We run a small gift shop and want a desk companion to sell to people who spend the day on calls: a little wooden cube robot with a face drawn in light, whose mouth moves when someone speaks. It has no limbs or wheels. Switched off, it should pass for a plain block of wood, with no opening or fastener in the front, top or sides. It may be stood on a laptop's keys, which it must not press. It charges from the USB-C lead already on the desk.

We expect to sell ten a year at about €160, so bought parts and materials should stay below €60 each. The maker is a two-person wood workshop with an electronics bench. Their router cuts one face at a time with upright cutters, and there is no money for moulds.

Owners keep a robot for years in heated rooms. A worn battery must be replaceable from behind with hand tools, without harm to the face.

| Need | Target or limit |
|---|---|
| Volume | 10 a year |
| Size, with all that sticks out | 50 mm at most, each way |
| Mass | 50 g at most |
| Talking without a pause, one charge | 3 h |
| Listening in silence, one charge | 1 week |
| Face legible | at 500 lux, from 1 m |
| Mouth follows | speech of 60 dB at the robot |
| Room humidity | 40 to 60 % over the year |
| Thumb on the face | 50 N |
| Hand on the top | 100 N |
| Thumb on the back | 50 N |
| Charging plug, in or out | 30 N |
| On-off control, pushed past its end | 30 N |
| Charging | USB-C, 5 V |
| Parts and materials | below €60 |

---

## What the brief fixes

A laptop key takes roughly 0.5 N, so the 50 g limit keeps the whole robot below the force of one key. The plain front rules out drilled dots and a tinted window: the light must pass through closed wood. That makes brightness the scarce quantity, and the battery follows from it.

## Light through wood

A stock 8 x 8 LED matrix costs far less labour than 64 separate LEDs. The 60 mm type breaks the size limit. The 38 mm type, 37.7 mm square with 4.7 mm pitch, fills the face of a 42 mm cube. I choose bright red: wood passes red better than blue, and 1.9 V a dot runs from a 3.3 V rail.

The face is 0.4 mm beech veneer on a 0.5 mm clear PET pane, which keeps it flat. From dot to outer surface is 0.4 + 0.5 + 0.15 = 1.05 mm, against 4.7 − 3 = 1.7 mm between dots, so neighbours should stay apart.

The resting face lights 14 dots in three rows. Each dot gets 22 mA for a fifth of the time, 4.4 mA on average.

## A face that neither bulges nor rattles

Foam behind the matrix would press it against the veneer for years. Gluing it to the pane would bend the pane as the walls shrink and swell. Instead, a hard frame holds the matrix 0.15 mm behind the pane, and the walls alone hold the pane.

The gap comes from the wood. Between pane and frame shoulder lie 12.65 mm of beech across the grain; at about 1 % over the year, that moves 0.13 mm. The frame is faced from 6 to about 4.5 mm to suit each measured matrix.

A thumb bends the pane onto the matrix. The load then passes through the frame to the walls' shoulders: 50 N / 74 mm² = 0.7 MPa.

## Four equal walls

| Case | Verdict |
|---|---|
| Moulded | A tool costing thousands, spread over ten a year, breaks the price |
| Hollowed block | With the grain across, it shows end grain on two faces; with the grain front to back, its width moves 42 × 1 % = 0.4 mm round a glued frame |
| Mitred walls | Slide on each other when clamped, so gluing needs a jig |
| Four equal lapped walls | Chosen: straight cuts and one program |

Each 2.5 mm wall laps the next, with a hidden tongue and groove. The grain runs round the case, so width and height hardly move.

For 100 N on the top, let only the 11.45 mm strip of full thickness carry it: 100 × 37 / 4 = 925 N·mm over 11.9 mm³ gives 78 MPa, against about 110 for beech. At the tongue, half the load rests on 8 mm²: 6 MPa, without counting glue.

## Three hours in a 42 mm cube

Talking draws 75 mA on average, so three hours need 225 mAh.

| Supply | Verdict |
|---|---|
| Coin cell | Cannot give 75 mA |
| Two AAA cells | About 23 g in place of 5.8 g takes the robot past 50 g; 3.0 V is below the rail |
| Lithium pouch 502030, 250 mAh | Chosen: 5 x 20 x 32 mm |

The pouch has its own protection board, and a 0.5 A fuse follows it.

## Everything else goes out of the back

The front, top and sides stay plain, and a desk would muffle the base. Charging socket, switch and microphone therefore face rearward. Speech reaches the microphone round the cube: even at 3 kHz the wavelength is 340 / 3000 = 0.11 m, well over the cube's width.

One board would be simpler, but the rear of the matrix's board lies 23.65 mm from the outside, and the socket is only 6.5 mm tall. So there are two: a main board on the frame, and a back board that comes away with the cover. Four leads join them. The microphone has its own return lead, which keeps the display's pulses out of the speech signal.

The 6 mm plywood cover has a 2 mm plate, a 1 mm spigot and 3 mm bosses. A plug pushed in pulls the board off its bosses: 15 N at each of the two nearest screws, over 26.7 mm² of plywood, is 0.6 MPa. For a thumb on the back, the 16.8 mm of full 3 mm section at that height sees 333 N·mm / 25 mm³ = 13 MPa.

## The only moving part

The slide switch travels 2 mm between its own stops, and about 2 N moves it. At 30 N against one of these, the acetal lever would see 30 × 3.25 / 1.0 mm³ = 98 MPa, above the 65 or so that it bears. The slot in the cover therefore catches the lever 0.2 mm ahead of either stop, with flat ends 2.2 mm deep. From the middle of that depth the push has an arm of 1.85 mm: 30 × 1.85 / 1.0 mm³ = 56 MPa in the lever, and 30 / (1.5 × 2.2) = 9 MPa on the plywood.

As pins and screws have play, the slot is routed 3.2 mm long and its ends are filed to suit each soldered switch, to about 3.6 mm, until contact is made. A bought switch must still prove that it makes contact and bears 30 N at both ends.

## Materials and processes for ten a year

| Piece | Material | Process, and what it asks |
|---|---|---|
| Walls (4) | beech | routed from two faces; no charred ends |
| Frame | birch plywood | routed; faced to suit the measured matrix |
| Back cover | birch plywood | routed from both sides; slot filed to suit the soldered switch |
| Cover blocks (2) | beech | sawn strip, drilled in a jig |
| Face veneer | beech | laser cut, sanded flush after gluing |
| Face pane | PET | laser cut |
| Microphone sleeve | EPDM | cut from sheet |
| Cell pad | foam tape | laser cut |
| Boards (2) | FR4 | etched, placed, soldered |

Bought: matrix, socket strips, cell, USB-C socket, switch, microphone, headers and plugs, dowels, brass inserts and screws.

## Building it, and opening it again

1. Press the dowels into the frame, screw on the main board and plug in its cable.
2. Plug in the matrix with its pins in view. It has no key, so light it before tacking it with hot glue.
3. Glue the walls round the frame, which squares them; the last slides in from the rear.
4. Glue in the blocks with their inserts, then the face.
5. Join back board, sleeve and cover. Hold the switch lever midway with tweezers until it enters the slot: at its own stops it reaches 0.4 mm past the routed end. With the cover downward, so that dust falls clear, file the slot's ends until the switch makes contact at both. Add pad and cell, connect the cable and close with two M2 screws.

To change a cell, undo those screws, unplug it and draw a thread through the foam. The main board also comes out rearward, past the blocks. When it returns, the dowels guide it for about 2 mm before pins meet sockets.

## Check against the brief

| Target | Verdict |
|---|---|
| 10 a year | Met: no moulds or dies |
| 50 mm each way | Met: 42 x 42 x 39.5 mm over the switch lever |
| 50 g, no key pressed | Met by estimate: 34 to 40 g, or up to 0.39 N on the keys; weigh the first |
| 3 h talking | To be tested: 0.9 × 250 / 75 = 3.0 h, no margin; a weak or worn cell falls short, so the mean current must come down or the cell grow before release |
| 1 week listening | To be tested: 0.9 × 250 / 1 = 225 h, 9 days |
| Legible at 500 lux | To be tested: an estimated 40 to 80 cd/m² against about 19 for the lit wood |
| Follows 60 dB speech | To be tested: the software must be proved on the chip |
| 40 to 60 % humidity | To be tested: about 0.13 mm of movement in a 0.15 mm gap leaves almost nothing for errors in facing |
| 50 N on face | Met: 0.7 MPa on the shoulders, or 50 / 18.5 = 2.7 MPa if one side takes it all, against about 7 for beech across the grain |
| 100 N on top | Met: 78 MPa at most |
| 50 N on back | Met only if the cover's face grain runs upright, which isn't in the model yet: 13 MPa, against about 40 for birch plywood that way |
| 30 N on plug | Met going in, 0.6 MPa where the plywood's glue lines bear 1 or more; coming out, the board rests on its bosses, and one cover block takes up to 30 N, 0.2 MPa in its glue |
| 30 N on switch | To be tested: 56 MPa in the lever, which bears about 65; a bought switch must make contact and hold at both ends of the slot |
| USB-C, 5 V | Not shown: the mouth stands 0.5 mm proud, but a USB-C source gives 5 V with the plug either way round only if each CC contact has its own 5.1 kΩ pull-down, which the circuit must include |
| Plain front, top and sides | Met |
| Battery change from behind | Met: two screws, a plug and a thread |
| Below €60 | Not costed; the stock matrix, equal walls and lack of moulds serve it, but a priced parts list has to show it |

The face gap keeps only 0.02 mm in reserve, too little to trust to careful facing, so it must be widened and the blur of the dots judged afresh. One trade-off remains: a new matrix goes in through the front, which costs the owner a new face.

design.py (build123d, millimetres) builds the pieces and their assembly, and ends with product, the parts list, where each made piece names the folder of its shop programs. Its other words: bodies: what moves as one, the first standing still; joins: how the copies of a body hold; joints: a tree, each at 0 in the pose drawn; stops: copies that meet at the end of a range; cables: drawn only; order: each copy with the way it comes from, and how far; show: about six seconds of the product at work; yearly: how many are made in a year; spec: the ratings, loads, sizes and flows of such a product.

FILE: design.py
"""Wooden cube lip-sync robot: a red 8 x 8 matrix glows through a closed veneer face, and its mouth follows a microphone."""

from build123d import *


# Case
SIDE = 42  # width and height
DEPTH = 38
CORNER_R = 1.5
WALL_T = 2.5
ROOM = SIDE - 2 * WALL_T
MID = SIDE / 2  # height of the case's middle
FIT = 0.2  # play of what is glued into the case
LEAD_IN = 0.3

# Face: veneer on a clear pane, held by the walls alone
VENEER_T = 0.4
BACKING_SIDE, BACKING_T, BACKING_R = 39.6, 0.5, 2
FACE_GAP = 0.15  # from pane to matrix: the walls between frame and rim shrink and swell by 0.13 over a year

# LED matrix, 1.5 inch type 1588: rows are cathodes, columns anodes
DOTS = 8
DOT_PITCH = 4.7
DOT_D = 3
DOT_ROOT_D = 1.6  # foot of a dot's reflector cone
DOT_DEPTH = 5
MATRIX_SIDE = 37.7
MATRIX_T = 8
MATRIX_RIM = 1  # width and height of the rim round the potted back
PIN_PITCH = 2.54
PIN_ROWS = 27.94  # from one row of pins to the other
PIN_D = 0.5
PIN_L = 3.5  # beyond the rim, as cropped
RESTING_FACE = (".##..##.",
                ".##..##.",
                "........",
                "........",
                "........",
                ".######.",
                "........",
                "........")

# Frame: the matrix lies on its front, and the main board is pinned and screwed to its rear
FRAME_T = 4.5  # faced down from 6 until the measured matrix leaves the gap to the pane
FRAME_R = 1
WINDOW_L, WINDOW_W, WINDOW_R = 33, 24, 2  # the upright bar of the cross-shaped window
WINDOW_LOW = -5.5  # lower edge of its level bar
DOWEL_D, DOWEL_L, DOWEL_END = 2, 10, 0.2  # ISO 2338
DOWEL_SEAT_D, DOWEL_HOLE_D = 1.9, 2.1  # tight in the frame, free in the main board
DOWEL_UP = -8.5  # both lie below the middle, so that the board goes on one way round only

# Rebates in the walls: in front for pane, matrix and frame, behind for blocks and cover
SEAT = 38.2  # takes the largest matrix, 0.25 over its size
SEAT_L = BACKING_T + FACE_GAP + MATRIX_T + FRAME_T
REBATE = (SEAT - ROOM) / 2
LEDGE = (BACKING_SIDE + FIT - ROOM) / 2  # depth of the pane's rebate

# Tongue and groove, hidden in each corner
TONGUE_T, TONGUE_L = 1.4, 1
GROOVE_W, GROOVE_H = 1.5, 1.1

# Back cover: plate, spigot and three bosses for the back board; places are as seen from the face
COVER_T = 6
PLATE_T = 2
COVER_EDGE_R = 1
SPIGOT_H, SPIGOT_R, SPIGOT_PLAY = 1, 1, 0.4
SPIGOT = SEAT - SPIGOT_PLAY
BOSS_D = 6
BOSS_H = COVER_T - PLATE_T - SPIGOT_H
SWITCH_AT = (12.5, 11.5)
POCKET_L, POCKET_W, POCKET_H, POCKET_R = 10.5, 4.5, 3.8, 1.5  # round the switch
SLOT_L, SLOT_W, SLOT_R = 3.6, 3, 0.5  # its ends stop the lever: routed 0.4 shorter, then filed to suit the soldered switch
MIC_AT = (-4.5, 10.5)
MIC_SEAT_D, MIC_SEAT_H = 10.5, 3.2  # squeezes the sleeve by a fifth
SOUND_HOLE_D = 2  # the charge lamp's hole is the same
LAMP_AT = (0, 0)
USB_AT = (0, -14.7)  # the screws beside it keep 2 from the cell
PORT_L, PORT_W = 9.6, 3.9  # round the charging socket
COUNTERSINK_D = 4.6
WALL_L = DEPTH - VENEER_T - PLATE_T

# Cover blocks and their inserts
BLOCK_W, BLOCK_L = 7, 10
BLOCK_AT = (SEAT - BLOCK_W) / 2
BLOCK_SEAT_L = SPIGOT_H + BLOCK_L
INSERT_D, INSERT_L, WAIST_D, WAIST_L = 3.2, 4, 2.7, 1
INSERT_HOLE_D, INSERT_HOLE_L = 3.3, 5  # room for epoxy: a pressed insert would split the block

# Screws
SCREW_D, SCREW_HOLE_D = 2, 2.2
SCREW_AT = 15  # of the main board's screws and dowels, from the middle
COVER_SCREW_L, COVER_SCREW_HEAD, KEY_AF = 6, 4.48, 1.3  # ISO 10642
BOARD_SCREW_L = 5  # pan-head tapping screws
PAN_D, PAN_H, PAN_R, CROSS_W, TIP_L = 3.8, 1.66, 0.7, 0.4, 1.6
PILOT_D, PILOT_L = 1.4, 4.5

# Main board
BOARD_SIDE, BOARD_T, BOARD_R = 36, 0.8, 1
NOTCH = 6.5  # lets two corners pass the cover blocks
SOCKET_HOLE_D = 1
HEADER_HOLE_D = 0.73
MAIN_HEADER_AT = (-8.5, -3)  # middle of the header's row of pins, with a finger's room above and below

# Back board, which carries cell, charger, switch and microphone; no pin or screw lies under the cell
BACK_BOARD_T, BACK_NOTCH_L = 1, 26
USB_SCREW_PITCH = 17  # a screw on each side of the charging socket
TOP_SCREW_AT = (4, 14)  # between microphone and switch
SWITCH_HOLE_D, MIC_HOLE_D, USB_HOLE_D = 0.9, 0.65, 0.7
BACK_HEADER_AT = (13, 15)
CELL_HEADER_AT = (-15, -15.5)

# Socket strip with turned contacts
SOCKET_H, SOCKET_BAR_H = 4.2, 3
SOCKET_BARREL_D, SOCKET_BORE_L, SOCKET_TAIL_L = 1.4, 3.8, 3

# Lithium pouch cell 502030 with its protection board, on a pad of foam tape
CELL_L, CELL_W, CELL_T = 32, 20, 5
GUARD_L = 4  # length of the taped protection board
CELL_AT = (2, -1)
CELL_LEAD_D, CELL_LEAD_PITCH, CELL_LEAD_BEND_R = 1, 8, 3.2
PAD_L, PAD_W, PAD_T, PAD_R = 20, 18, 1, 1
PAD_HOLE_D = 4.5  # round the charger's thermistor, which faces the cell

# Upright charging socket; mouth and tongue to USB Type-C
USB_L, USB_W, USB_H, USB_SKIN = 8.94, 3.16, 6.5, 0.3
USB_MOUTH_H = 6.2
USB_TONGUE_L, USB_TONGUE_W, USB_TONGUE_H = 6.69, 0.7, 4.45
USB_LEG_PITCH, USB_LEG_ROWS, USB_LEG_W = 4.8, 4.3, 0.6

# Headers and plugs (JST ZH): four ways between the boards, two for the cell
WAYS, CELL_WAYS, WAY_PITCH = 4, 2, 1.5
HEADER_W, HEADER_H = 3.5, 4.5
HEADER_WALL, HEADER_FLOOR = 0.5, 1.2
HEADER_OFFSET = 0.45  # the pins lie off the middle, which keys the plug
HEADER_PIN_D, HEADER_TAIL_L = 0.5, 2.7
PLUG_H, PLUG_GRIP_H = 5, 1.2
KEY_W = 0.6

# Slide switch SS12D00
SWITCH_L, SWITCH_W, SWITCH_H = 8.5, 3.7, 3.5
SWITCH_FRAME_T, SWITCH_FOOT_H = 0.2, 0.8
LEVER_L, LEVER_W, LEVER_H, LEVER_ROOT = 2, 1.5, 4, 1
SWITCH_TRAVEL = 2  # between its own stops, which the lever doesn't reach
SWITCH_STROKE = SLOT_L - LEVER_L  # between the ends of the cover's slot
SWITCH_PIN_PITCH, SWITCH_PIN_W, SWITCH_PIN_T, SWITCH_PIN_L = 2.5, 0.6, 0.4, 3.2

# Electret microphone PUI POM-2244P and its sleeve
MIC_D, MIC_H, MIC_SKIN = 6, 2.2, 0.2
MIC_LIP, MIC_PORT_D, MIC_BOARD_T = 0.6, 0.8, 0.4
MIC_CLOTH_D, MIC_CLOTH_T = 4.4, 0.2
MIC_PAD_D, MIC_PAD_H = 1, 0.2
MIC_PIN_D, MIC_PIN_L, MIC_PIN_PITCH = 0.4, 2, 1.9
MIC_PIN_UP = 1  # the pins lie off the can's middle
SLEEVE_D, SLEEVE_H = 9, 4  # before it is squeezed
SLEEVE_BORE = MIC_D - 0.2

# Leads, stranded 30 AWG
LEAD_D = 0.7
LEAD_BEND_R = 2.5
LEAD_SAG = 3.5  # from the main header down to where the loop turns

# Depth of each layer behind the face, which lies on x = 0 and looks toward +x
FRAME_DEPTH = VENEER_T + SEAT_L
MATRIX_DEPTH = FRAME_DEPTH - FRAME_T
BOARD_DEPTH = FRAME_DEPTH + BOARD_T
MAIN_PLUG_DEPTH = BOARD_DEPTH + HEADER_FLOOR
BOSS_DEPTH = DEPTH - COVER_T
BACK_BOARD_DEPTH = BOSS_DEPTH - BACK_BOARD_T
BACK_PLUG_DEPTH = BACK_BOARD_DEPTH - HEADER_FLOOR
CELL_DEPTH = BACK_BOARD_DEPTH - PAD_T
MIC_DEPTH = BOSS_DEPTH + MIC_PAD_H
BLOCK_DEPTH = BOSS_DEPTH + BOSS_H

MAIN_SCREWS = [(SCREW_AT, SCREW_AT), (-SCREW_AT, -SCREW_AT)]
DOWELS = [(-SCREW_AT, DOWEL_UP), (SCREW_AT, DOWEL_UP)]
COVER_SCREWS = [(-BLOCK_AT, BLOCK_AT), (BLOCK_AT, -BLOCK_AT)]
BACK_SCREWS = [(USB_AT[0] - USB_SCREW_PITCH / 2, USB_AT[1]), (USB_AT[0] + USB_SCREW_PITCH / 2, USB_AT[1]), TOP_SCREW_AT]
SOCKETS = [(0, -PIN_ROWS / 2), (0, PIN_ROWS / 2)]
PAD_AT = (0, CELL_AT[1])
ON_BASE = (Align.CENTER, Align.CENTER, Align.MIN)
HANGING = (Align.CENTER, Align.CENTER, Align.MAX)
FRONT, REAR, RIGHT, LEFT, UP, DOWN = (1, 0, 0), (-1, 0, 0), (0, 1, 0), (0, -1, 0), (0, 0, 1), (0, 0, -1)


def from_behind(*places):
    """Places as seen from the face, for a piece that looks out of the back."""
    return [(-x, y) for x, y in places]


def make_face_veneer():
    """Closed sheet that the dots shine through; its grain runs upright."""
    with BuildPart() as veneer:
        with BuildSketch():
            RectangleRounded(SIDE, SIDE, CORNER_R)
        extrude(amount=VENEER_T)
    return veneer.part


def make_face_backing():
    """Clear pane, laminated to the veneer all over, which keeps that flat. It stands clear of the matrix until a thumb presses it down."""
    with BuildPart() as backing:
        with BuildSketch():
            RectangleRounded(BACKING_SIDE, BACKING_SIDE, BACKING_R)
        extrude(amount=BACKING_T)
    return backing.part


def make_wall():
    """Top, bottom and both sides: the rounded end of each laps the next, and takes its tongue in a groove. The inner face lies on z = 0."""
    tip, near, far = -ROOM / 2 - TONGUE_L, ROOM / 2, ROOM / 2 + GROOVE_W
    with BuildPart() as wall:
        with Locations((-ROOM / 2, 0, 0)):
            Box(ROOM + WALL_T, WALL_L, WALL_T, align=Align.MIN)
        fillet(wall.edges().filter_by(Axis.Y).group_by(Axis.X)[-1].sort_by(Axis.Z)[-1], CORNER_R)
        with Locations((tip, 0, 0)):  # tongue
            Box(TONGUE_L, WALL_L, TONGUE_T, align=Align.MIN)
        with BuildSketch(Plane.XZ):  # groove with its lead-in
            Polygon((near - LEAD_IN, 0), (far + LEAD_IN, 0), (far, LEAD_IN), (far, GROOVE_H), (near, GROOVE_H), (near, LEAD_IN), align=None)
        extrude(amount=-WALL_L, mode=Mode.SUBTRACT)
        with BuildSketch(Plane.YZ.offset(tip)):  # rebates of pane, frame and blocks
            Rectangle(BACKING_T, LEDGE, align=Align.MIN)
            Rectangle(SEAT_L, REBATE, align=Align.MIN)
            with Locations((WALL_L, 0)):
                Rectangle(BLOCK_SEAT_L, REBATE, align=(Align.MAX, Align.MIN))
        extrude(amount=far - tip, mode=Mode.SUBTRACT)
    return wall.part


def make_frame():
    """The walls are glued round it, their shoulders against its rear; sockets and chips lie in its window."""
    with BuildPart() as frame:
        with BuildSketch():
            RectangleRounded(SEAT - FIT, SEAT - FIT, FRAME_R)
        extrude(amount=FRAME_T)
        with BuildSketch() as window:
            Rectangle(WINDOW_W, WINDOW_L)
            with Locations((0, WINDOW_LOW)):
                Rectangle(WINDOW_L, WINDOW_W / 2 - WINDOW_LOW, align=(Align.CENTER, Align.MIN))
            fillet(window.vertices(), WINDOW_R)
        extrude(amount=FRAME_T, mode=Mode.SUBTRACT)
        with Locations(*MAIN_SCREWS):
            Hole(PILOT_D / 2)
        with Locations(*DOWELS):
            Hole(DOWEL_SEAT_D / 2)
    return frame.part


def make_cover_block():
    """Stands on the rear shoulders of two walls, ties their corner and holds an insert for a cover screw."""
    with BuildPart() as block:
        Box(BLOCK_W, BLOCK_W, BLOCK_L, align=HANGING)
        Hole(INSERT_HOLE_D / 2, INSERT_HOLE_L)
    return block.part


def make_back_cover():
    """The bosses' faces lie on z = 0 and the outside at z = COVER_T."""
    with BuildPart() as cover:
        with BuildSketch(Plane.XY.offset(BOSS_H)):
            RectangleRounded(SPIGOT, SPIGOT, SPIGOT_R)
        extrude(amount=SPIGOT_H)
        chamfer(cover.edges().group_by(Axis.Z)[0], LEAD_IN)
        with BuildSketch(Plane.XY.offset(COVER_T - PLATE_T)):
            RectangleRounded(SIDE, SIDE, CORNER_R)
        extrude(amount=PLATE_T)
        fillet(cover.edges().group_by(Axis.Z)[-1], COVER_EDGE_R)
        with Locations(*from_behind(MIC_AT)):  # seat of the microphone sleeve
            Cylinder(MIC_SEAT_D / 2, MIC_SEAT_H, align=ON_BASE, mode=Mode.SUBTRACT)
        with BuildSketch(), Locations(*from_behind(SWITCH_AT)):  # pocket of the switch
            RectangleRounded(POCKET_L, POCKET_W, POCKET_R)
        extrude(amount=POCKET_H, mode=Mode.SUBTRACT)
        with BuildSketch():  # lever slot, charging port, sound hole and lamp hole
            with Locations(*from_behind(SWITCH_AT)):
                RectangleRounded(SLOT_L, SLOT_W, SLOT_R)
            with Locations(*from_behind(USB_AT)):
                SlotOverall(PORT_L, PORT_W)
            with Locations(*from_behind(MIC_AT, LAMP_AT)):
                Circle(SOUND_HOLE_D / 2)
        extrude(amount=COVER_T, mode=Mode.SUBTRACT)
        chamfer(cover.faces().sort_by(Axis.Z)[-1].inner_wires().sort_by(SortBy.LENGTH)[-1].edges(), LEAD_IN)  # the port's mouth
        with Locations(*from_behind(*BACK_SCREWS)):
            Cylinder(BOSS_D / 2, BOSS_H, align=ON_BASE)
            Cylinder(PILOT_D / 2, PILOT_L, align=ON_BASE, mode=Mode.SUBTRACT)
        with Locations(Plane.XY.offset(COVER_T)), Locations(*from_behind(*COVER_SCREWS)):
            CounterSinkHole(SCREW_HOLE_D / 2, COUNTERSINK_D / 2, counter_sink_angle=90)
    return cover.part


def make_microphone_sleeve():
    """Rubber of 40 Shore A: seals the microphone to its sound hole, between back board and cover."""
    with BuildPart() as sleeve:
        with BuildSketch():
            Circle(SLEEVE_D / 2)
            Circle(SLEEVE_BORE / 2, mode=Mode.SUBTRACT)
        extrude(amount=SLEEVE_H)
    return sleeve.part


def make_cell_pad():
    """Foam tape, adhesive on both sides; a thread drawn through the foam frees a worn cell without bending it."""
    with BuildPart() as pad:
        with BuildSketch():
            RectangleRounded(PAD_L, PAD_W, PAD_R)
            Circle(PAD_HOLE_D / 2, mode=Mode.SUBTRACT)
        extrude(amount=PAD_T)
    return pad.part


def board_outline(notch_l):
    """A square, notched at the two corners where the cover blocks stand."""
    with BuildSketch() as outline:
        Rectangle(BOARD_SIDE, BOARD_SIDE)
        with Locations((-BOARD_SIDE / 2, BOARD_SIDE / 2), (BOARD_SIDE / 2, -BOARD_SIDE / 2)):
            Rectangle(2 * NOTCH, 2 * notch_l, mode=Mode.SUBTRACT)
        fillet(outline.vertices(), BOARD_R)
    return outline.sketch


def make_main_board():
    with BuildPart() as board:
        extrude(board_outline(NOTCH), amount=BOARD_T)
        with Locations(*MAIN_SCREWS):
            Hole(SCREW_HOLE_D / 2)
        with Locations(*DOWELS):
            Hole(DOWEL_HOLE_D / 2)
        with GridLocations(PIN_PITCH, PIN_ROWS, DOTS, 2):
            Hole(SOCKET_HOLE_D / 2)
        with Locations(MAIN_HEADER_AT), GridLocations(WAY_PITCH, 0, WAYS, 1):
            Hole(HEADER_HOLE_D / 2)
    return board.part


def make_back_board():
    with BuildPart() as board:
        extrude(board_outline(BACK_NOTCH_L), amount=BACK_BOARD_T)
        with Locations(*BACK_SCREWS):
            Hole(SCREW_HOLE_D / 2)
        with Locations(SWITCH_AT), GridLocations(SWITCH_PIN_PITCH, 0, 3, 1):
            Hole(SWITCH_HOLE_D / 2)
        with Locations(MIC_AT), Locations((0, MIC_PIN_UP)), GridLocations(MIC_PIN_PITCH, 0, 2, 1):
            Hole(MIC_HOLE_D / 2)
        with Locations(USB_AT), GridLocations(USB_LEG_PITCH, USB_LEG_ROWS, 2, 2):
            Hole(USB_HOLE_D / 2)
        for at, ways in ((BACK_HEADER_AT, WAYS), (CELL_HEADER_AT, CELL_WAYS)):
            with Locations(at), GridLocations(WAY_PITCH, 0, ways, 1):
                Hole(HEADER_HOLE_D / 2)
    return board.part


def dot_places(marks):
    """Middles of the dots that bear one of these marks in the resting face."""
    first = (DOTS - 1) / 2
    return [((column - first) * DOT_PITCH, (first - row) * DOT_PITCH, MATRIX_T)
            for row, line in enumerate(RESTING_FACE) for column, mark in enumerate(line) if mark in marks]


def make_matrix_reflector():
    with BuildPart() as reflector:
        Box(MATRIX_SIDE, MATRIX_SIDE, MATRIX_T, align=ON_BASE)
        Box(MATRIX_SIDE - 2 * MATRIX_RIM, MATRIX_SIDE - 2 * MATRIX_RIM, MATRIX_T - DOT_DEPTH, align=ON_BASE, mode=Mode.SUBTRACT)
        with Locations(*dot_places("#.")):
            Cone(DOT_ROOT_D / 2, DOT_D / 2, DOT_DEPTH, align=HANGING, mode=Mode.SUBTRACT)
    return reflector.part


def make_matrix_dots(mark):
    with BuildPart() as dots:
        with Locations(*dot_places(mark)):
            Cone(DOT_ROOT_D / 2, DOT_D / 2, DOT_DEPTH, align=HANGING)
    return dots.part


def make_matrix_carrier():
    """The potted board on which the 64 dies are bonded."""
    with BuildPart() as carrier:
        with Locations((0, 0, MATRIX_RIM)):
            Box(MATRIX_SIDE - 2 * MATRIX_RIM, MATRIX_SIDE - 2 * MATRIX_RIM, MATRIX_T - DOT_DEPTH - MATRIX_RIM, align=ON_BASE)
    return carrier.part


def make_matrix_pins():
    with BuildPart() as pins:
        with Locations((0, 0, MATRIX_RIM)), GridLocations(PIN_PITCH, PIN_ROWS, DOTS, 2):
            Cylinder(PIN_D / 2, MATRIX_RIM + PIN_L, align=HANGING)
    return pins.part


def make_socket_bar():
    with BuildPart() as bar:
        with BuildSketch(Plane.XY.offset(SOCKET_H)):
            Rectangle(DOTS * PIN_PITCH, PIN_PITCH)
            with GridLocations(PIN_PITCH, 0, DOTS, 1):
                Circle(SOCKET_BARREL_D / 2, mode=Mode.SUBTRACT)
        extrude(amount=-SOCKET_BAR_H)
    return bar.part


def make_socket_contacts():
    with BuildPart() as contacts:
        with GridLocations(PIN_PITCH, 0, DOTS, 1):
            Cylinder(SOCKET_BARREL_D / 2, SOCKET_H, align=ON_BASE)
            Cylinder(PIN_D / 2, SOCKET_TAIL_L, align=HANGING)
            with Locations((0, 0, SOCKET_H)):
                CounterSinkHole(PIN_D / 2, PIN_D / 2 + LEAD_IN, SOCKET_BORE_L, counter_sink_angle=90)
    return contacts.part


def make_cell():
    """The pouch: its far end lies on y = 0, and its leads leave at +y."""
    with BuildPart() as cell:
        with Locations((0, (CELL_L - GUARD_L) / 2, CELL_T / 2)):
            Box(CELL_W, CELL_L - GUARD_L, CELL_T)
        fillet(cell.edges().filter_by(Axis.Y), CELL_T * 0.3)  # the folded sides
        chamfer(cell.faces().sort_by(Axis.Y)[0].edges(), 0.4)
        with Locations((0, CELL_L - GUARD_L / 2 - 0.2, CELL_T * 0.25)):
            Box(CELL_W - 3, GUARD_L - 0.4, 0.3)  # the sealed edge of the foil, under the board
    return cell.part


def make_cell_protection():
    """The taped board, which cuts the cell off at overcharge, deep discharge and short circuit."""
    with BuildPart() as guard:
        with Locations((0, CELL_L - GUARD_L / 2, CELL_T * 0.5)):
            Box(CELL_W - 1.5, GUARD_L, CELL_T * 0.8)
        fillet(guard.edges().filter_by(Axis.X), CELL_T * 0.12)
        with Locations((0, CELL_L - GUARD_L / 2 - 0.2, CELL_T * 0.25)):
            Box(CELL_W - 3, GUARD_L - 0.4, 0.3, mode=Mode.SUBTRACT)
    return guard.part


def make_usb_shell():
    with BuildPart() as shell:
        with BuildSketch():
            SlotOverall(USB_L, USB_W)
        extrude(amount=USB_H)
        with GridLocations(USB_LEG_PITCH, 0, 2, 1):  # feet
            Box(USB_LEG_W, USB_LEG_ROWS + USB_SKIN, USB_SKIN, align=ON_BASE)
        with GridLocations(USB_LEG_PITCH, USB_LEG_ROWS, 2, 2):  # legs, soldered through the board
            Box(USB_LEG_W, USB_SKIN, BACK_BOARD_T, align=HANGING)
        with BuildSketch():
            SlotOverall(USB_L - 2 * USB_SKIN, USB_W - 2 * USB_SKIN)
        extrude(amount=USB_H, mode=Mode.SUBTRACT)
    return shell.part


def make_usb_tongue():
    with BuildPart() as tongue:  # its contacts and two pegs are left off
        with BuildSketch():
            SlotOverall(USB_L - 2 * USB_SKIN, USB_W - 2 * USB_SKIN)
        extrude(amount=USB_H - USB_MOUTH_H)
        with Locations((0, 0, USB_H - USB_MOUTH_H)):
            Box(USB_TONGUE_L, USB_TONGUE_W, USB_TONGUE_H, align=ON_BASE)
    return tongue.part


def make_header_shroud(ways):
    length = (ways + 1) * WAY_PITCH
    with BuildPart() as shroud:
        with Locations((0, HEADER_OFFSET, 0)):
            Box(length, HEADER_W, HEADER_H, align=ON_BASE)
        with BuildSketch(Plane.XY.offset(HEADER_FLOOR)):
            with Locations((0, HEADER_OFFSET)):
                Rectangle(length - 2 * HEADER_WALL, HEADER_W - 2 * HEADER_WALL)
            with Locations((0, HEADER_OFFSET + HEADER_W / 2)), GridLocations((ways - 1) * WAY_PITCH, 0, 2, 1):
                Rectangle(KEY_W + FIT, 2 * HEADER_WALL)
        extrude(amount=HEADER_H, mode=Mode.SUBTRACT)
        with GridLocations(WAY_PITCH, 0, ways, 1):
            Cylinder(HEADER_PIN_D / 2, HEADER_FLOOR, align=ON_BASE, mode=Mode.SUBTRACT)
    return shroud.part


def make_header_pins(ways):
    with BuildPart() as pins:
        with Locations((0, 0, -HEADER_TAIL_L)), GridLocations(WAY_PITCH, 0, ways, 1):
            Cylinder(HEADER_PIN_D / 2, HEADER_TAIL_L + HEADER_H - HEADER_WALL, align=ON_BASE)
    return pins.part


def make_plug(ways):
    length = (ways + 1) * WAY_PITCH
    with BuildPart() as plug:
        with Locations((0, HEADER_OFFSET, 0)):
            Box(length - 2 * HEADER_WALL, HEADER_W - 2 * HEADER_WALL, PLUG_H, align=ON_BASE)
        chamfer(plug.edges().group_by(Axis.Z)[0], LEAD_IN)
        with Locations((0, HEADER_OFFSET, PLUG_H)):
            Box(length, HEADER_W, PLUG_GRIP_H, align=HANGING)
        with Locations((0, HEADER_OFFSET + (HEADER_W - HEADER_WALL) / 2, LEAD_IN)), GridLocations((ways - 1) * WAY_PITCH, 0, 2, 1):
            Box(KEY_W, HEADER_WALL, PLUG_H - LEAD_IN, align=ON_BASE)
        with GridLocations(WAY_PITCH, 0, ways, 1):
            Cylinder(HEADER_PIN_D / 2, HEADER_H - HEADER_FLOOR, align=ON_BASE, mode=Mode.SUBTRACT)
    return plug.part


def make_switch_body():
    with BuildPart() as body:
        Box(SWITCH_L - 2 * SWITCH_FRAME_T, SWITCH_W - 2 * SWITCH_FRAME_T, SWITCH_H, align=ON_BASE)
        with Locations((0, 0, SWITCH_H)):
            Box(SWITCH_L, SWITCH_W, SWITCH_H - SWITCH_FOOT_H, align=HANGING)  # steel frame
            Box(LEVER_L + SWITCH_TRAVEL, LEVER_W + FIT, LEVER_ROOT, align=HANGING, mode=Mode.SUBTRACT)
        with GridLocations(SWITCH_PIN_PITCH, 0, 3, 1):
            Box(SWITCH_PIN_W, SWITCH_PIN_T, SWITCH_PIN_L, align=HANGING)
    return body.part


def make_switch_lever():
    """At the -x end of its travel, where it joins the middle pin to the one at -x: on."""
    with BuildPart() as lever:
        with Locations((-SWITCH_STROKE / 2, 0, SWITCH_H - LEVER_ROOT)):
            Box(LEVER_L, LEVER_W, LEVER_ROOT + LEVER_H, align=ON_BASE)
    return lever.part


def make_microphone_can():
    with BuildPart() as can:
        Cylinder(MIC_D / 2, MIC_H, align=ON_BASE)
        fillet(can.edges().filter_by(GeomType.CIRCLE), MIC_SKIN)
        Cylinder(MIC_D / 2 - MIC_LIP, MIC_SKIN, align=ON_BASE, mode=Mode.SUBTRACT)
        with Locations((0, 0, MIC_SKIN)):
            Cylinder(MIC_D / 2 - MIC_SKIN, MIC_H - 2 * MIC_SKIN, align=ON_BASE, mode=Mode.SUBTRACT)
        Hole(MIC_PORT_D / 2)
    return can.part


def make_microphone_cloth():
    with BuildPart() as cloth:
        with Locations((0, 0, MIC_H)):
            Cylinder(MIC_CLOTH_D / 2, MIC_CLOTH_T, align=ON_BASE)
    return cloth.part


def make_microphone_board():
    with BuildPart() as board:
        with Locations((0, 0, MIC_SKIN)):
            Cylinder(MIC_D / 2 - MIC_SKIN, MIC_BOARD_T, align=ON_BASE)
    return board.part


def make_microphone_terminals():
    """Plus at -x, ground at +x."""
    with BuildPart() as terminals:
        with Locations((0, MIC_PIN_UP, MIC_SKIN)), GridLocations(MIC_PIN_PITCH, 0, 2, 1):
            Cylinder(MIC_PAD_D / 2, MIC_SKIN + MIC_PAD_H, align=HANGING)
            Cylinder(MIC_PIN_D / 2, MIC_SKIN + MIC_PIN_L, align=HANGING)
    return terminals.part


def make_insert():
    """Lets the cover come off without wear; epoxy keys into its waist and its knurl."""
    with BuildPart() as insert:
        Cylinder(INSERT_D / 2, INSERT_L, align=HANGING)  # the knurl is drawn smooth
        with BuildSketch(Plane.XY.offset(-INSERT_L / 2)):
            Circle(INSERT_D / 2)
            Circle(WAIST_D / 2, mode=Mode.SUBTRACT)
        extrude(amount=WAIST_L / 2, both=True, mode=Mode.SUBTRACT)
        Hole(SCREW_D / 2)
    return insert.part


def make_dowel():
    with BuildPart() as dowel:
        Cylinder(DOWEL_D / 2, DOWEL_L, align=ON_BASE)
        chamfer(dowel.edges().filter_by(GeomType.CIRCLE), DOWEL_END)
    return dowel.part


def make_cover_screw():
    r, head = SCREW_D / 2, COVER_SCREW_HEAD / 2
    with BuildPart() as screw:
        with BuildSketch(Plane.XZ):
            Polygon((0, -COVER_SCREW_L), (r, -COVER_SCREW_L), (r, r - head), (head, 0), (0, 0), align=None)
        revolve(axis=Axis.Z)
        with BuildSketch():
            RegularPolygon(KEY_AF / 2, 6, major_radius=False)
        extrude(amount=-r, mode=Mode.SUBTRACT)
    return screw.part


def make_tapping_screw():
    r, length = SCREW_D / 2, BOARD_SCREW_L
    with BuildPart() as screw:
        with BuildSketch(Plane.XZ):
            Polygon((0, -length), (r, TIP_L - length), (r, 0), (0, 0), align=None)
        revolve(axis=Axis.Z)
        Cylinder(PAN_D / 2, PAN_H, align=ON_BASE)
        fillet(screw.edges().group_by(Axis.Z)[-1], PAN_R)
        with Locations((0, 0, PAN_H)):
            for turn in (0, 90):
                Box(SCREW_D, CROSS_W, r, rotation=(0, 0, turn), align=HANGING, mode=Mode.SUBTRACT)
    return screw.part


def point(depth, across=0, up=0):
    """So far behind the face, to the right of the case's middle and above it."""
    return -depth, across, MID + up


def forward(depth, at=(0, 0)):
    """A place whose z points out of the face."""
    return Location(Plane(point(depth, *at), x_dir=RIGHT, z_dir=FRONT))


def backward(depth, at=(0, 0)):
    """A place whose z points out of the back."""
    return Location(Plane(point(depth, *at), x_dir=LEFT, z_dir=REAR))


def way_offset(way, ways=WAYS):
    """From a plug's middle to one of its ways."""
    return (way - (ways - 1) / 2) * WAY_PITCH


def lead(way):
    """From the main board's plug, in a hanging loop before the cell, to the same way of the back board's plug: 0 plus, 1 ground, 2 microphone, 3 its return."""
    (left, top), (right, high), r = MAIN_HEADER_AT, BACK_HEADER_AT, LEAD_BEND_R
    left, right, low = left + way_offset(way), right - way_offset(way), top - LEAD_SAG
    start, end, loop = MAIN_PLUG_DEPTH + PLUG_H, BACK_PLUG_DEPTH - PLUG_H, BOARD_SIDE / 4 - way_offset(way)
    stops = [(start, left, top, REAR), (start + r, left, top - r, DOWN), (start + r, left, low, DOWN), (start + r, left + loop, low - loop, RIGHT),
             (end - r, right - loop, low - loop, RIGHT), (end - r, right, low, UP), (end - r, right, high - r, UP), (end, right, high, REAR)]
    return [["case", point(*place), heading] for *place, heading in stops]


def cell_lead(way):
    """From the cell's end forward, down the side and back into its plug: 0 plus, 1 minus."""
    r, left, up = CELL_LEAD_BEND_R, CELL_AT[0] - CELL_L / 2, CELL_AT[1] + (0.5 - way) * CELL_LEAD_PITCH
    across, low = CELL_HEADER_AT[0] - way_offset(way, CELL_WAYS), CELL_HEADER_AT[1]
    start, end = CELL_DEPTH - CELL_T / 2, BACK_PLUG_DEPTH - PLUG_H
    stops = [(start, left, up, LEFT), (start - r, left - r, up, FRONT), (start - 2 * r, left - r, up - r, DOWN),
             (start - 2 * r, across, low + r, DOWN), (end, across, low, REAR)]
    return [["case", point(*place), heading] for *place, heading in stops]


if __name__ == "__main__":
    wall, block, insert, bar, contacts = make_wall(), make_cover_block(), make_insert(), make_socket_bar(), make_socket_contacts()
    shroud, pins, plug = make_header_shroud(WAYS), make_header_pins(WAYS), make_plug(WAYS)
    dowel, board_screw, cover_screw = make_dowel(), make_tapping_screw(), make_cover_screw()
    head_depth = DEPTH - (COUNTERSINK_D - COVER_SCREW_HEAD) / 2
    cell_place = forward(CELL_DEPTH, CELL_AT) * Location((CELL_L / 2, 0, 0), (0, 0, 90))
    assembly = Compound(children=[
        *[Location(point(VENEER_T), (turn, 0, 90)) * Location((0, 0, ROOM / 2)) * wall for turn in (180, 270, 0, 90)],  # Wall
        forward(FRAME_DEPTH) * make_frame(),  # Frame-1
        *[backward(MATRIX_DEPTH, at) * dowel for at in DOWELS],  # Dowel
        *[backward(BLOCK_DEPTH, at) * block for at in COVER_SCREWS],  # Cover block
        *[backward(BLOCK_DEPTH, at) * insert for at in COVER_SCREWS],  # Insert
        forward(VENEER_T) * Location((0, 0, 0), (0, 0, 90)) * make_face_veneer(),  # Face veneer-1
        forward(VENEER_T + BACKING_T) * make_face_backing(),  # Face backing-1
        forward(MATRIX_DEPTH) * make_matrix_reflector(),  # Matrix reflector-1
        forward(MATRIX_DEPTH) * make_matrix_dots("#"),  # Matrix lit LED dots-1
        forward(MATRIX_DEPTH) * make_matrix_dots("."),  # Matrix dark dots-1
        forward(MATRIX_DEPTH) * make_matrix_carrier(),  # Matrix carrier-1
        forward(MATRIX_DEPTH) * make_matrix_pins(),  # Matrix pins-1
        forward(BOARD_DEPTH) * make_main_board(),  # Main board-1
        *[forward(FRAME_DEPTH, at) * bar for at in SOCKETS],  # Socket bar
        *[forward(FRAME_DEPTH, at) * contacts for at in SOCKETS],  # Socket contacts
        *[backward(BOARD_DEPTH, at) * board_screw for at in MAIN_SCREWS],  # Main board screw
        backward(BOARD_DEPTH, MAIN_HEADER_AT) * shroud,  # Header shroud-1
        backward(BOARD_DEPTH, MAIN_HEADER_AT) * pins,  # Header pins-1
        backward(MAIN_PLUG_DEPTH, MAIN_HEADER_AT) * plug,  # Plug-1
        forward(BOSS_DEPTH) * make_back_board(),  # Back board-1
        forward(BACK_BOARD_DEPTH, BACK_HEADER_AT) * shroud,  # Header shroud-2
        forward(BACK_BOARD_DEPTH, BACK_HEADER_AT) * pins,  # Header pins-2
        forward(BACK_PLUG_DEPTH, BACK_HEADER_AT) * plug,  # Plug-2
        forward(BACK_BOARD_DEPTH, PAD_AT) * make_cell_pad(),  # Cell pad-1
        cell_place * make_cell(),  # Cell-1
        cell_place * make_cell_protection(),  # Cell protection-1
        forward(BACK_BOARD_DEPTH, CELL_HEADER_AT) * make_header_shroud(CELL_WAYS),  # Cell header shroud-1
        forward(BACK_BOARD_DEPTH, CELL_HEADER_AT) * make_header_pins(CELL_WAYS),  # Cell header pins-1
        forward(BACK_PLUG_DEPTH, CELL_HEADER_AT) * make_plug(CELL_WAYS),  # Cell plug-1
        backward(BOSS_DEPTH, USB_AT) * make_usb_shell(),  # USB shell-1
        backward(BOSS_DEPTH, USB_AT) * make_usb_tongue(),  # USB tongue-1
        *[forward(BACK_BOARD_DEPTH, at) * board_screw for at in BACK_SCREWS],  # Back board screw
        backward(BOSS_DEPTH, SWITCH_AT) * make_switch_body(),  # Switch body-1
        backward(BOSS_DEPTH, SWITCH_AT) * make_switch_lever(),  # Switch lever-1
        backward(BOSS_DEPTH, MIC_AT) * make_microphone_sleeve(),  # Microphone sleeve-1
        backward(MIC_DEPTH, MIC_AT) * make_microphone_can(),  # Microphone can-1
        backward(MIC_DEPTH, MIC_AT) * make_microphone_cloth(),  # Microphone cloth-1
        backward(MIC_DEPTH, MIC_AT) * make_microphone_board(),  # Microphone board-1
        backward(MIC_DEPTH, MIC_AT) * make_microphone_terminals(),  # Microphone terminals-1
        backward(BOSS_DEPTH) * make_back_cover(),  # Back cover-1
        *[backward(head_depth, at) * cover_screw for at in COVER_SCREWS],  # Cover screw
    ])

MATRIX = "LED dot matrix 8 x 8, 38 mm, bright red 640 nm, 1.9 V 20 mA a dot"
SOCKET = "socket strip 1 x 8, 2.54 mm pitch, turned contacts, 1 A"
CELL = "lithium pouch cell 502030, 3.7 V, 0.25 Ah, 5 x 20 x 32"
USB = "USB-C socket, upright, 16 contacts, 6.5 high, 5 V 3 A"
HEADER = "header JST B4B-ZR, 4 ways, 1.5 mm pitch, 1 A"
CELL_HEADER = "header JST B2B-ZR, 2 ways, 1.5 mm pitch, 1 A"
SWITCH = "slide switch SPDT, 8.5 x 3.7, 2 mm travel, lever 4"
MICROPHONE = "electret microphone PUI POM-2244P-C3310-2-R, 6 x 2.2, pins 1.9 apart, -44 dB"

product = {
    "name": "Wooden cube lip-sync robot",
    "yearly": 10,
    "pieces": {
        # The stain is wiped on before the varnish, and the veneer is trimmed and sanded flush once it is glued on
        "Face veneer": {"folder": "face_veneer", "material": "beech", "finish": "mahogany stain, translucent"},
        "Face backing": {"folder": "face_backing", "material": "PET", "finish": "clear"},
        "Wall": {"folder": "wall", "material": "beech", "finish": "mahogany stain"},
        "Frame": {"folder": "frame", "material": "plywood", "finish": "birch"},
        "Cover block": {"folder": "cover_block", "material": "beech", "finish": "beech"},
        "Back cover": {"folder": "back_cover", "material": "plywood", "finish": "mahogany stain"},
        "Microphone sleeve": {"folder": "microphone_sleeve", "material": "rubber EPDM", "finish": "black rubber"},
        "Cell pad": {"folder": "cell_pad", "material": "foam", "finish": "white foam"},
        "Main board": {"folder": "main_board", "material": "FR4", "finish": "green"},
        "Back board": {"folder": "back_board", "material": "FR4", "finish": "green"},
        "Matrix reflector": {"bought": MATRIX, "material": "PPO", "finish": "black plastic", "grams": 4.5},
        # All 64 dots are alike; the 14 that draw the resting face stand as a piece of their own
        "Matrix lit LED dots": {"bought": MATRIX, "material": "epoxy", "finish": "#ff3048 plastic", "grams": 0.3},
        "Matrix dark dots": {"bought": MATRIX, "material": "epoxy", "finish": "light grey plastic", "grams": 1.1},
        "Matrix carrier": {"bought": MATRIX, "material": "glass epoxy board", "finish": "dark green plastic", "grams": 2.5},
        "Matrix pins": {"bought": MATRIX, "material": "tinned copper", "finish": "tin", "grams": 0.1},
        "Socket bar": {"bought": SOCKET, "material": "pbt, glass-filled", "finish": "black plastic", "grams": 0.2},
        "Socket contacts": {"bought": SOCKET, "material": "brass", "finish": "gold", "grams": 0.4},
        "Cell": {"bought": CELL, "material": "cell in aluminium foil", "finish": "aluminium", "grams": 5.1},
        "Cell protection": {"bought": CELL, "material": "polyimide tape over a board", "finish": "yellow", "grams": 0.7},
        "Cell header shroud": {"bought": CELL_HEADER, "material": "nylon", "finish": "ivory plastic", "grams": 0.05},
        "Cell header pins": {"bought": CELL_HEADER, "material": "tinned copper", "finish": "tin", "grams": 0.025},
        "Cell plug": {"bought": "plug JST ZHR-2 with crimp contacts, 1 A", "material": "nylon", "finish": "white plastic", "grams": 0.07},
        "USB shell": {"bought": USB, "material": "stainless steel 304", "finish": "nickel", "grams": 0.33},
        "USB tongue": {"bought": USB, "material": "pbt, glass-filled", "finish": "black plastic", "grams": 0.07},
        "Header shroud": {"bought": HEADER, "material": "nylon", "finish": "ivory plastic", "grams": 0.08},
        "Header pins": {"bought": HEADER, "material": "tinned copper", "finish": "tin", "grams": 0.05},
        "Plug": {"bought": "plug JST ZHR-4 with crimp contacts, 1 A", "material": "nylon", "finish": "white plastic", "grams": 0.12},
        "Switch body": {"bought": SWITCH, "material": "zinc steel", "finish": "zinc steel", "grams": 0.24},
        "Switch lever": {"bought": SWITCH, "material": "pom", "finish": "black plastic", "grams": 0.04},
        "Microphone can": {"bought": MICROPHONE, "material": "aluminium", "finish": "aluminium", "grams": 0.13},
        "Microphone cloth": {"bought": MICROPHONE, "material": "polyester cloth", "finish": "black", "grams": 0.001},
        "Microphone board": {"bought": MICROPHONE, "material": "glass epoxy board", "finish": "green", "grams": 0.09},
        "Microphone terminals": {"bought": MICROPHONE, "material": "tinned copper", "finish": "tin", "grams": 0.008},
        "Insert": {"bought": f"knurled insert nut M{SCREW_D} x {INSERT_L} x {INSERT_D}, waisted, for bonding in", "material": "brass", "finish": "brass", "grams": 0.15,
                   "threads": [{"male": False, "d": SCREW_D, "pitch": 0.4, "from": [0, 0, 0], "to": [0, 0, -INSERT_L]}]},
        "Dowel": {"bought": f"ISO2338 {DOWEL_D}x{DOWEL_L}"},
        "Cover screw": {"bought": f"ISO10642 M{SCREW_D}x{COVER_SCREW_L}"},
        "Main board screw": {"bought": f"TAPPING {SCREW_D}x{BOARD_SCREW_L}"},
        "Back board screw": {"bought": f"TAPPING {SCREW_D}x{BOARD_SCREW_L}"},
    },
    "bodies": {"case": ["Wall-1"], "lever": ["Switch lever-1"]},
    "joins": [
        *[[f"Wall-{n}", f"Wall-{n % 4 + 1}", "glue"] for n in (1, 2, 3, 4)],
        *[[piece, f"Wall-{n}", "glue"] for piece in ("Frame-1", "Face backing-1", "Face veneer-1") for n in (1, 2, 3, 4)],
        *[[f"Cover block-{n}", f"Wall-{w}", "glue"] for n, walls in {1: (3, 4), 2: (1, 2)}.items() for w in walls],
        *[[f"Insert-{n}", f"Cover block-{n}", "glue"] for n in (1, 2)],
        ["Face backing-1", "Face veneer-1", "glue"],  # clear laminating adhesive
        # Four dabs of hot glue, so that plugging the board in puts no load on the face; warmed, they let a matrix out through the front
        ["Matrix reflector-1", "Frame-1", "glue"],
        *[[f"Dowel-{n}", "Frame-1", "press"] for n in (1, 2)],
        *[[part, "Main board-1", "solder"] for part in ("Socket contacts-1", "Socket contacts-2", "Header pins-1")],
        *[[part, "Back board-1", "solder"] for part in ("Switch body-1", "Microphone terminals-1", "USB shell-1", "Header pins-2", "Cell header pins-1")],
        *[["Cell pad-1", piece, "glue"] for piece in ("Back board-1", "Cell-1")],
        # Spring contacts grip these pins, and come off them by hand; neither is a press fit
        *[["Matrix pins-1", f"Socket contacts-{n}", "press"] for n in (1, 2)],
        *[[f"Plug-{n}", f"Header pins-{n}", "press"] for n in (1, 2)],
        ["Cell plug-1", "Cell header pins-1", "press"],
        ["Microphone can-1", "Microphone sleeve-1", "press"],  # the rubber is stretched over the can
    ],
    # The robot has no driven axis: its face moves in light, and only the power switch moves by hand.
    "joints": [{"name": "power", "type": "slide", "on": "case", "moves": "lever", "at": point(BOSS_DEPTH + SWITCH_H, *SWITCH_AT), "axis": LEFT, "range": [0, SWITCH_STROKE]}],
    "stops": [{"joint": "power", "at": at, "between": ["Switch lever-1", "Back cover-1"]} for at in (0, SWITCH_STROKE)],
    # Rails on the back board: VBUS, 5 V 0.25 A from the USB-C socket, to charger U1, which gives the cell 106 mA while its thermistor allows.
    #   VBAT, 3.7 V from the protected pouch cell, by its red and black leads and the 0.5 A fuse F1; the cell bears 250 mA.
    #   VSYS, from VBUS through D1, or else from VBAT through Q1, to the switch; VSW, from there by the red lead, and back by the black one.
    # Rails on the main board: VCC, 3.3 V from regulator U3, so that the face stays as bright down to 3.45 V of the cell:
    #   135 mA while the shut mouth's row is lit; on average 64 mA at rest, 75 mA talking, and 1 mA asleep after 30 s of silence.
    #   +1V8, 1.8 V 0.4 mA, from regulator U2 behind R10 and C5, which keep the rows' pulses out of the microphone and its amplifier.
    # Matrix: columns from U1 through R1 to R8, rows to ground through Q1 to Q8, all by socket strips J1 and J2; 22 mA a dot for a fifth of the time.
    # Microphone: white lead to amplifier Q9 and U1's converter; the blue lead is its own return, and carries none of the rows' current.
    # There is no motor, brake, encoder or fan; the slide switch cuts off all but the charger.
    "cables": [*[{"d": LEAD_D, "finish": f"{colour} plastic", "through": lead(way)} for way, colour in enumerate(("red", "black", "white", "blue"))],
               *[{"d": CELL_LEAD_D, "finish": f"{colour} plastic", "through": cell_lead(way)} for way, colour in enumerate(("red", "black"))]],
    "order": [
        # The display is built on the bench, where the matrix's pins go into their sockets in view, pin 1 at the square pad.
        # It is lit before the matrix is glued: at each start the program runs through all 64 dots and then shows the face upright.
        {"put": ["Frame-1"]},
        {"put": ["Dowel-1", "Dowel-2"], "from": REAR, "travel": 10},
        {"group": "board", "steps": [
            {"put": ["Main board-1"]},
            {"put": ["Socket bar-1", "Socket contacts-1"], "from": FRONT, "travel": 10},
            {"put": ["Socket bar-2", "Socket contacts-2"], "from": FRONT, "travel": 10},
            {"put": ["Header shroud-1", "Header pins-1"], "from": REAR, "travel": 10}]},
        {"put": ["@board"], "from": REAR, "travel": 15},
        {"put": ["Main board screw-1", "Main board screw-2"], "from": REAR, "travel": 15},
        {"put": ["Plug-1"], "from": REAR, "travel": 10},
        {"put": ["Matrix reflector-1", "Matrix lit LED dots-1", "Matrix dark dots-1", "Matrix carrier-1", "Matrix pins-1"], "from": FRONT, "travel": 20},
        # The frame squares the walls, and brings their shoulders into one plane
        {"put": ["Wall-1"], "from": DOWN, "travel": 15},
        {"put": ["Wall-2"], "from": RIGHT, "travel": 15},
        {"put": ["Wall-3"], "from": UP, "travel": 15},
        {"put": ["Wall-4"], "from": REAR, "travel": 40},
        *[{"group": f"block {n}", "steps": [{"put": [f"Cover block-{n}"]}, {"put": [f"Insert-{n}"], "from": REAR, "travel": 10}]} for n in (1, 2)],
        *[{"put": [f"@block {n}"], "from": REAR, "travel": 15} for n in (1, 2)],
        {"group": "face", "steps": [{"put": ["Face veneer-1"]}, {"put": ["Face backing-1"], "from": REAR, "travel": 10}]},
        {"put": ["@face"], "from": FRONT, "travel": 15},
        {"group": "back", "steps": [
            {"put": ["Back board-1"]},
            {"put": ["USB shell-1", "USB tongue-1"], "from": REAR, "travel": 10},
            {"put": ["Switch body-1", "Switch lever-1"], "from": REAR, "travel": 10},
            {"put": ["Microphone can-1", "Microphone cloth-1", "Microphone board-1", "Microphone terminals-1"], "from": REAR, "travel": 10},
            {"put": ["Header shroud-2", "Header pins-2"], "from": FRONT, "travel": 10},
            {"put": ["Cell header shroud-1", "Cell header pins-1"], "from": FRONT, "travel": 10},
            {"put": ["Microphone sleeve-1"], "from": REAR, "travel": 10},
            {"put": ["Back cover-1"], "from": REAR, "travel": 15},
            {"put": ["Back board screw-1", "Back board screw-2", "Back board screw-3"], "from": FRONT, "travel": 10},
            {"put": ["Cell pad-1"], "from": FRONT, "travel": 10},
            {"put": ["Cell-1", "Cell protection-1"], "from": FRONT, "travel": 10},
            {"put": ["Cell plug-1"], "from": FRONT, "travel": 10},
            {"put": ["Plug-2"], "from": FRONT, "travel": 10}]},
        {"put": ["@back"], "from": REAR, "travel": 20},
        {"put": ["Cover screw-1", "Cover screw-2"], "from": REAR, "travel": 15},
    ],
    "show": [
        {"light": True, "seconds": 1},
        {"move": {"power": SWITCH_STROKE}, "seconds": 0.7},
        {"light": False, "seconds": 0.8},
        {"move": {"power": 0}, "seconds": 0.7},
        {"light": True, "seconds": 2.8},
    ],
    "spec": {"size": [BOSS_DEPTH + SWITCH_H + LEVER_H, SIDE, SIDE],
             "grams": 34,
             "volts": 3.7, "watts": 0.28,
             "run_hours": 3,  # talking without a pause, on nine tenths of a charge; asleep it listens for a week, and on USB it runs for good
             "loads": [{"on": "Face veneer-1", "newtons": 50, "way": REAR, "at": point(0)},  # a thumb on the face
                       {"on": "Wall-3", "newtons": 100, "way": DOWN, "at": point(DEPTH / 2, 0, SIDE / 2)},  # a hand leaning on the top
                       {"on": "Back cover-1", "newtons": 50, "way": FRONT, "at": point(DEPTH, 0, SIDE / 4)},  # a thumb on the back
                       {"on": "USB shell-1", "newtons": 30, "way": FRONT},  # pushing the charging plug in
                       {"joint": "power", "newtons": 30}]},
}
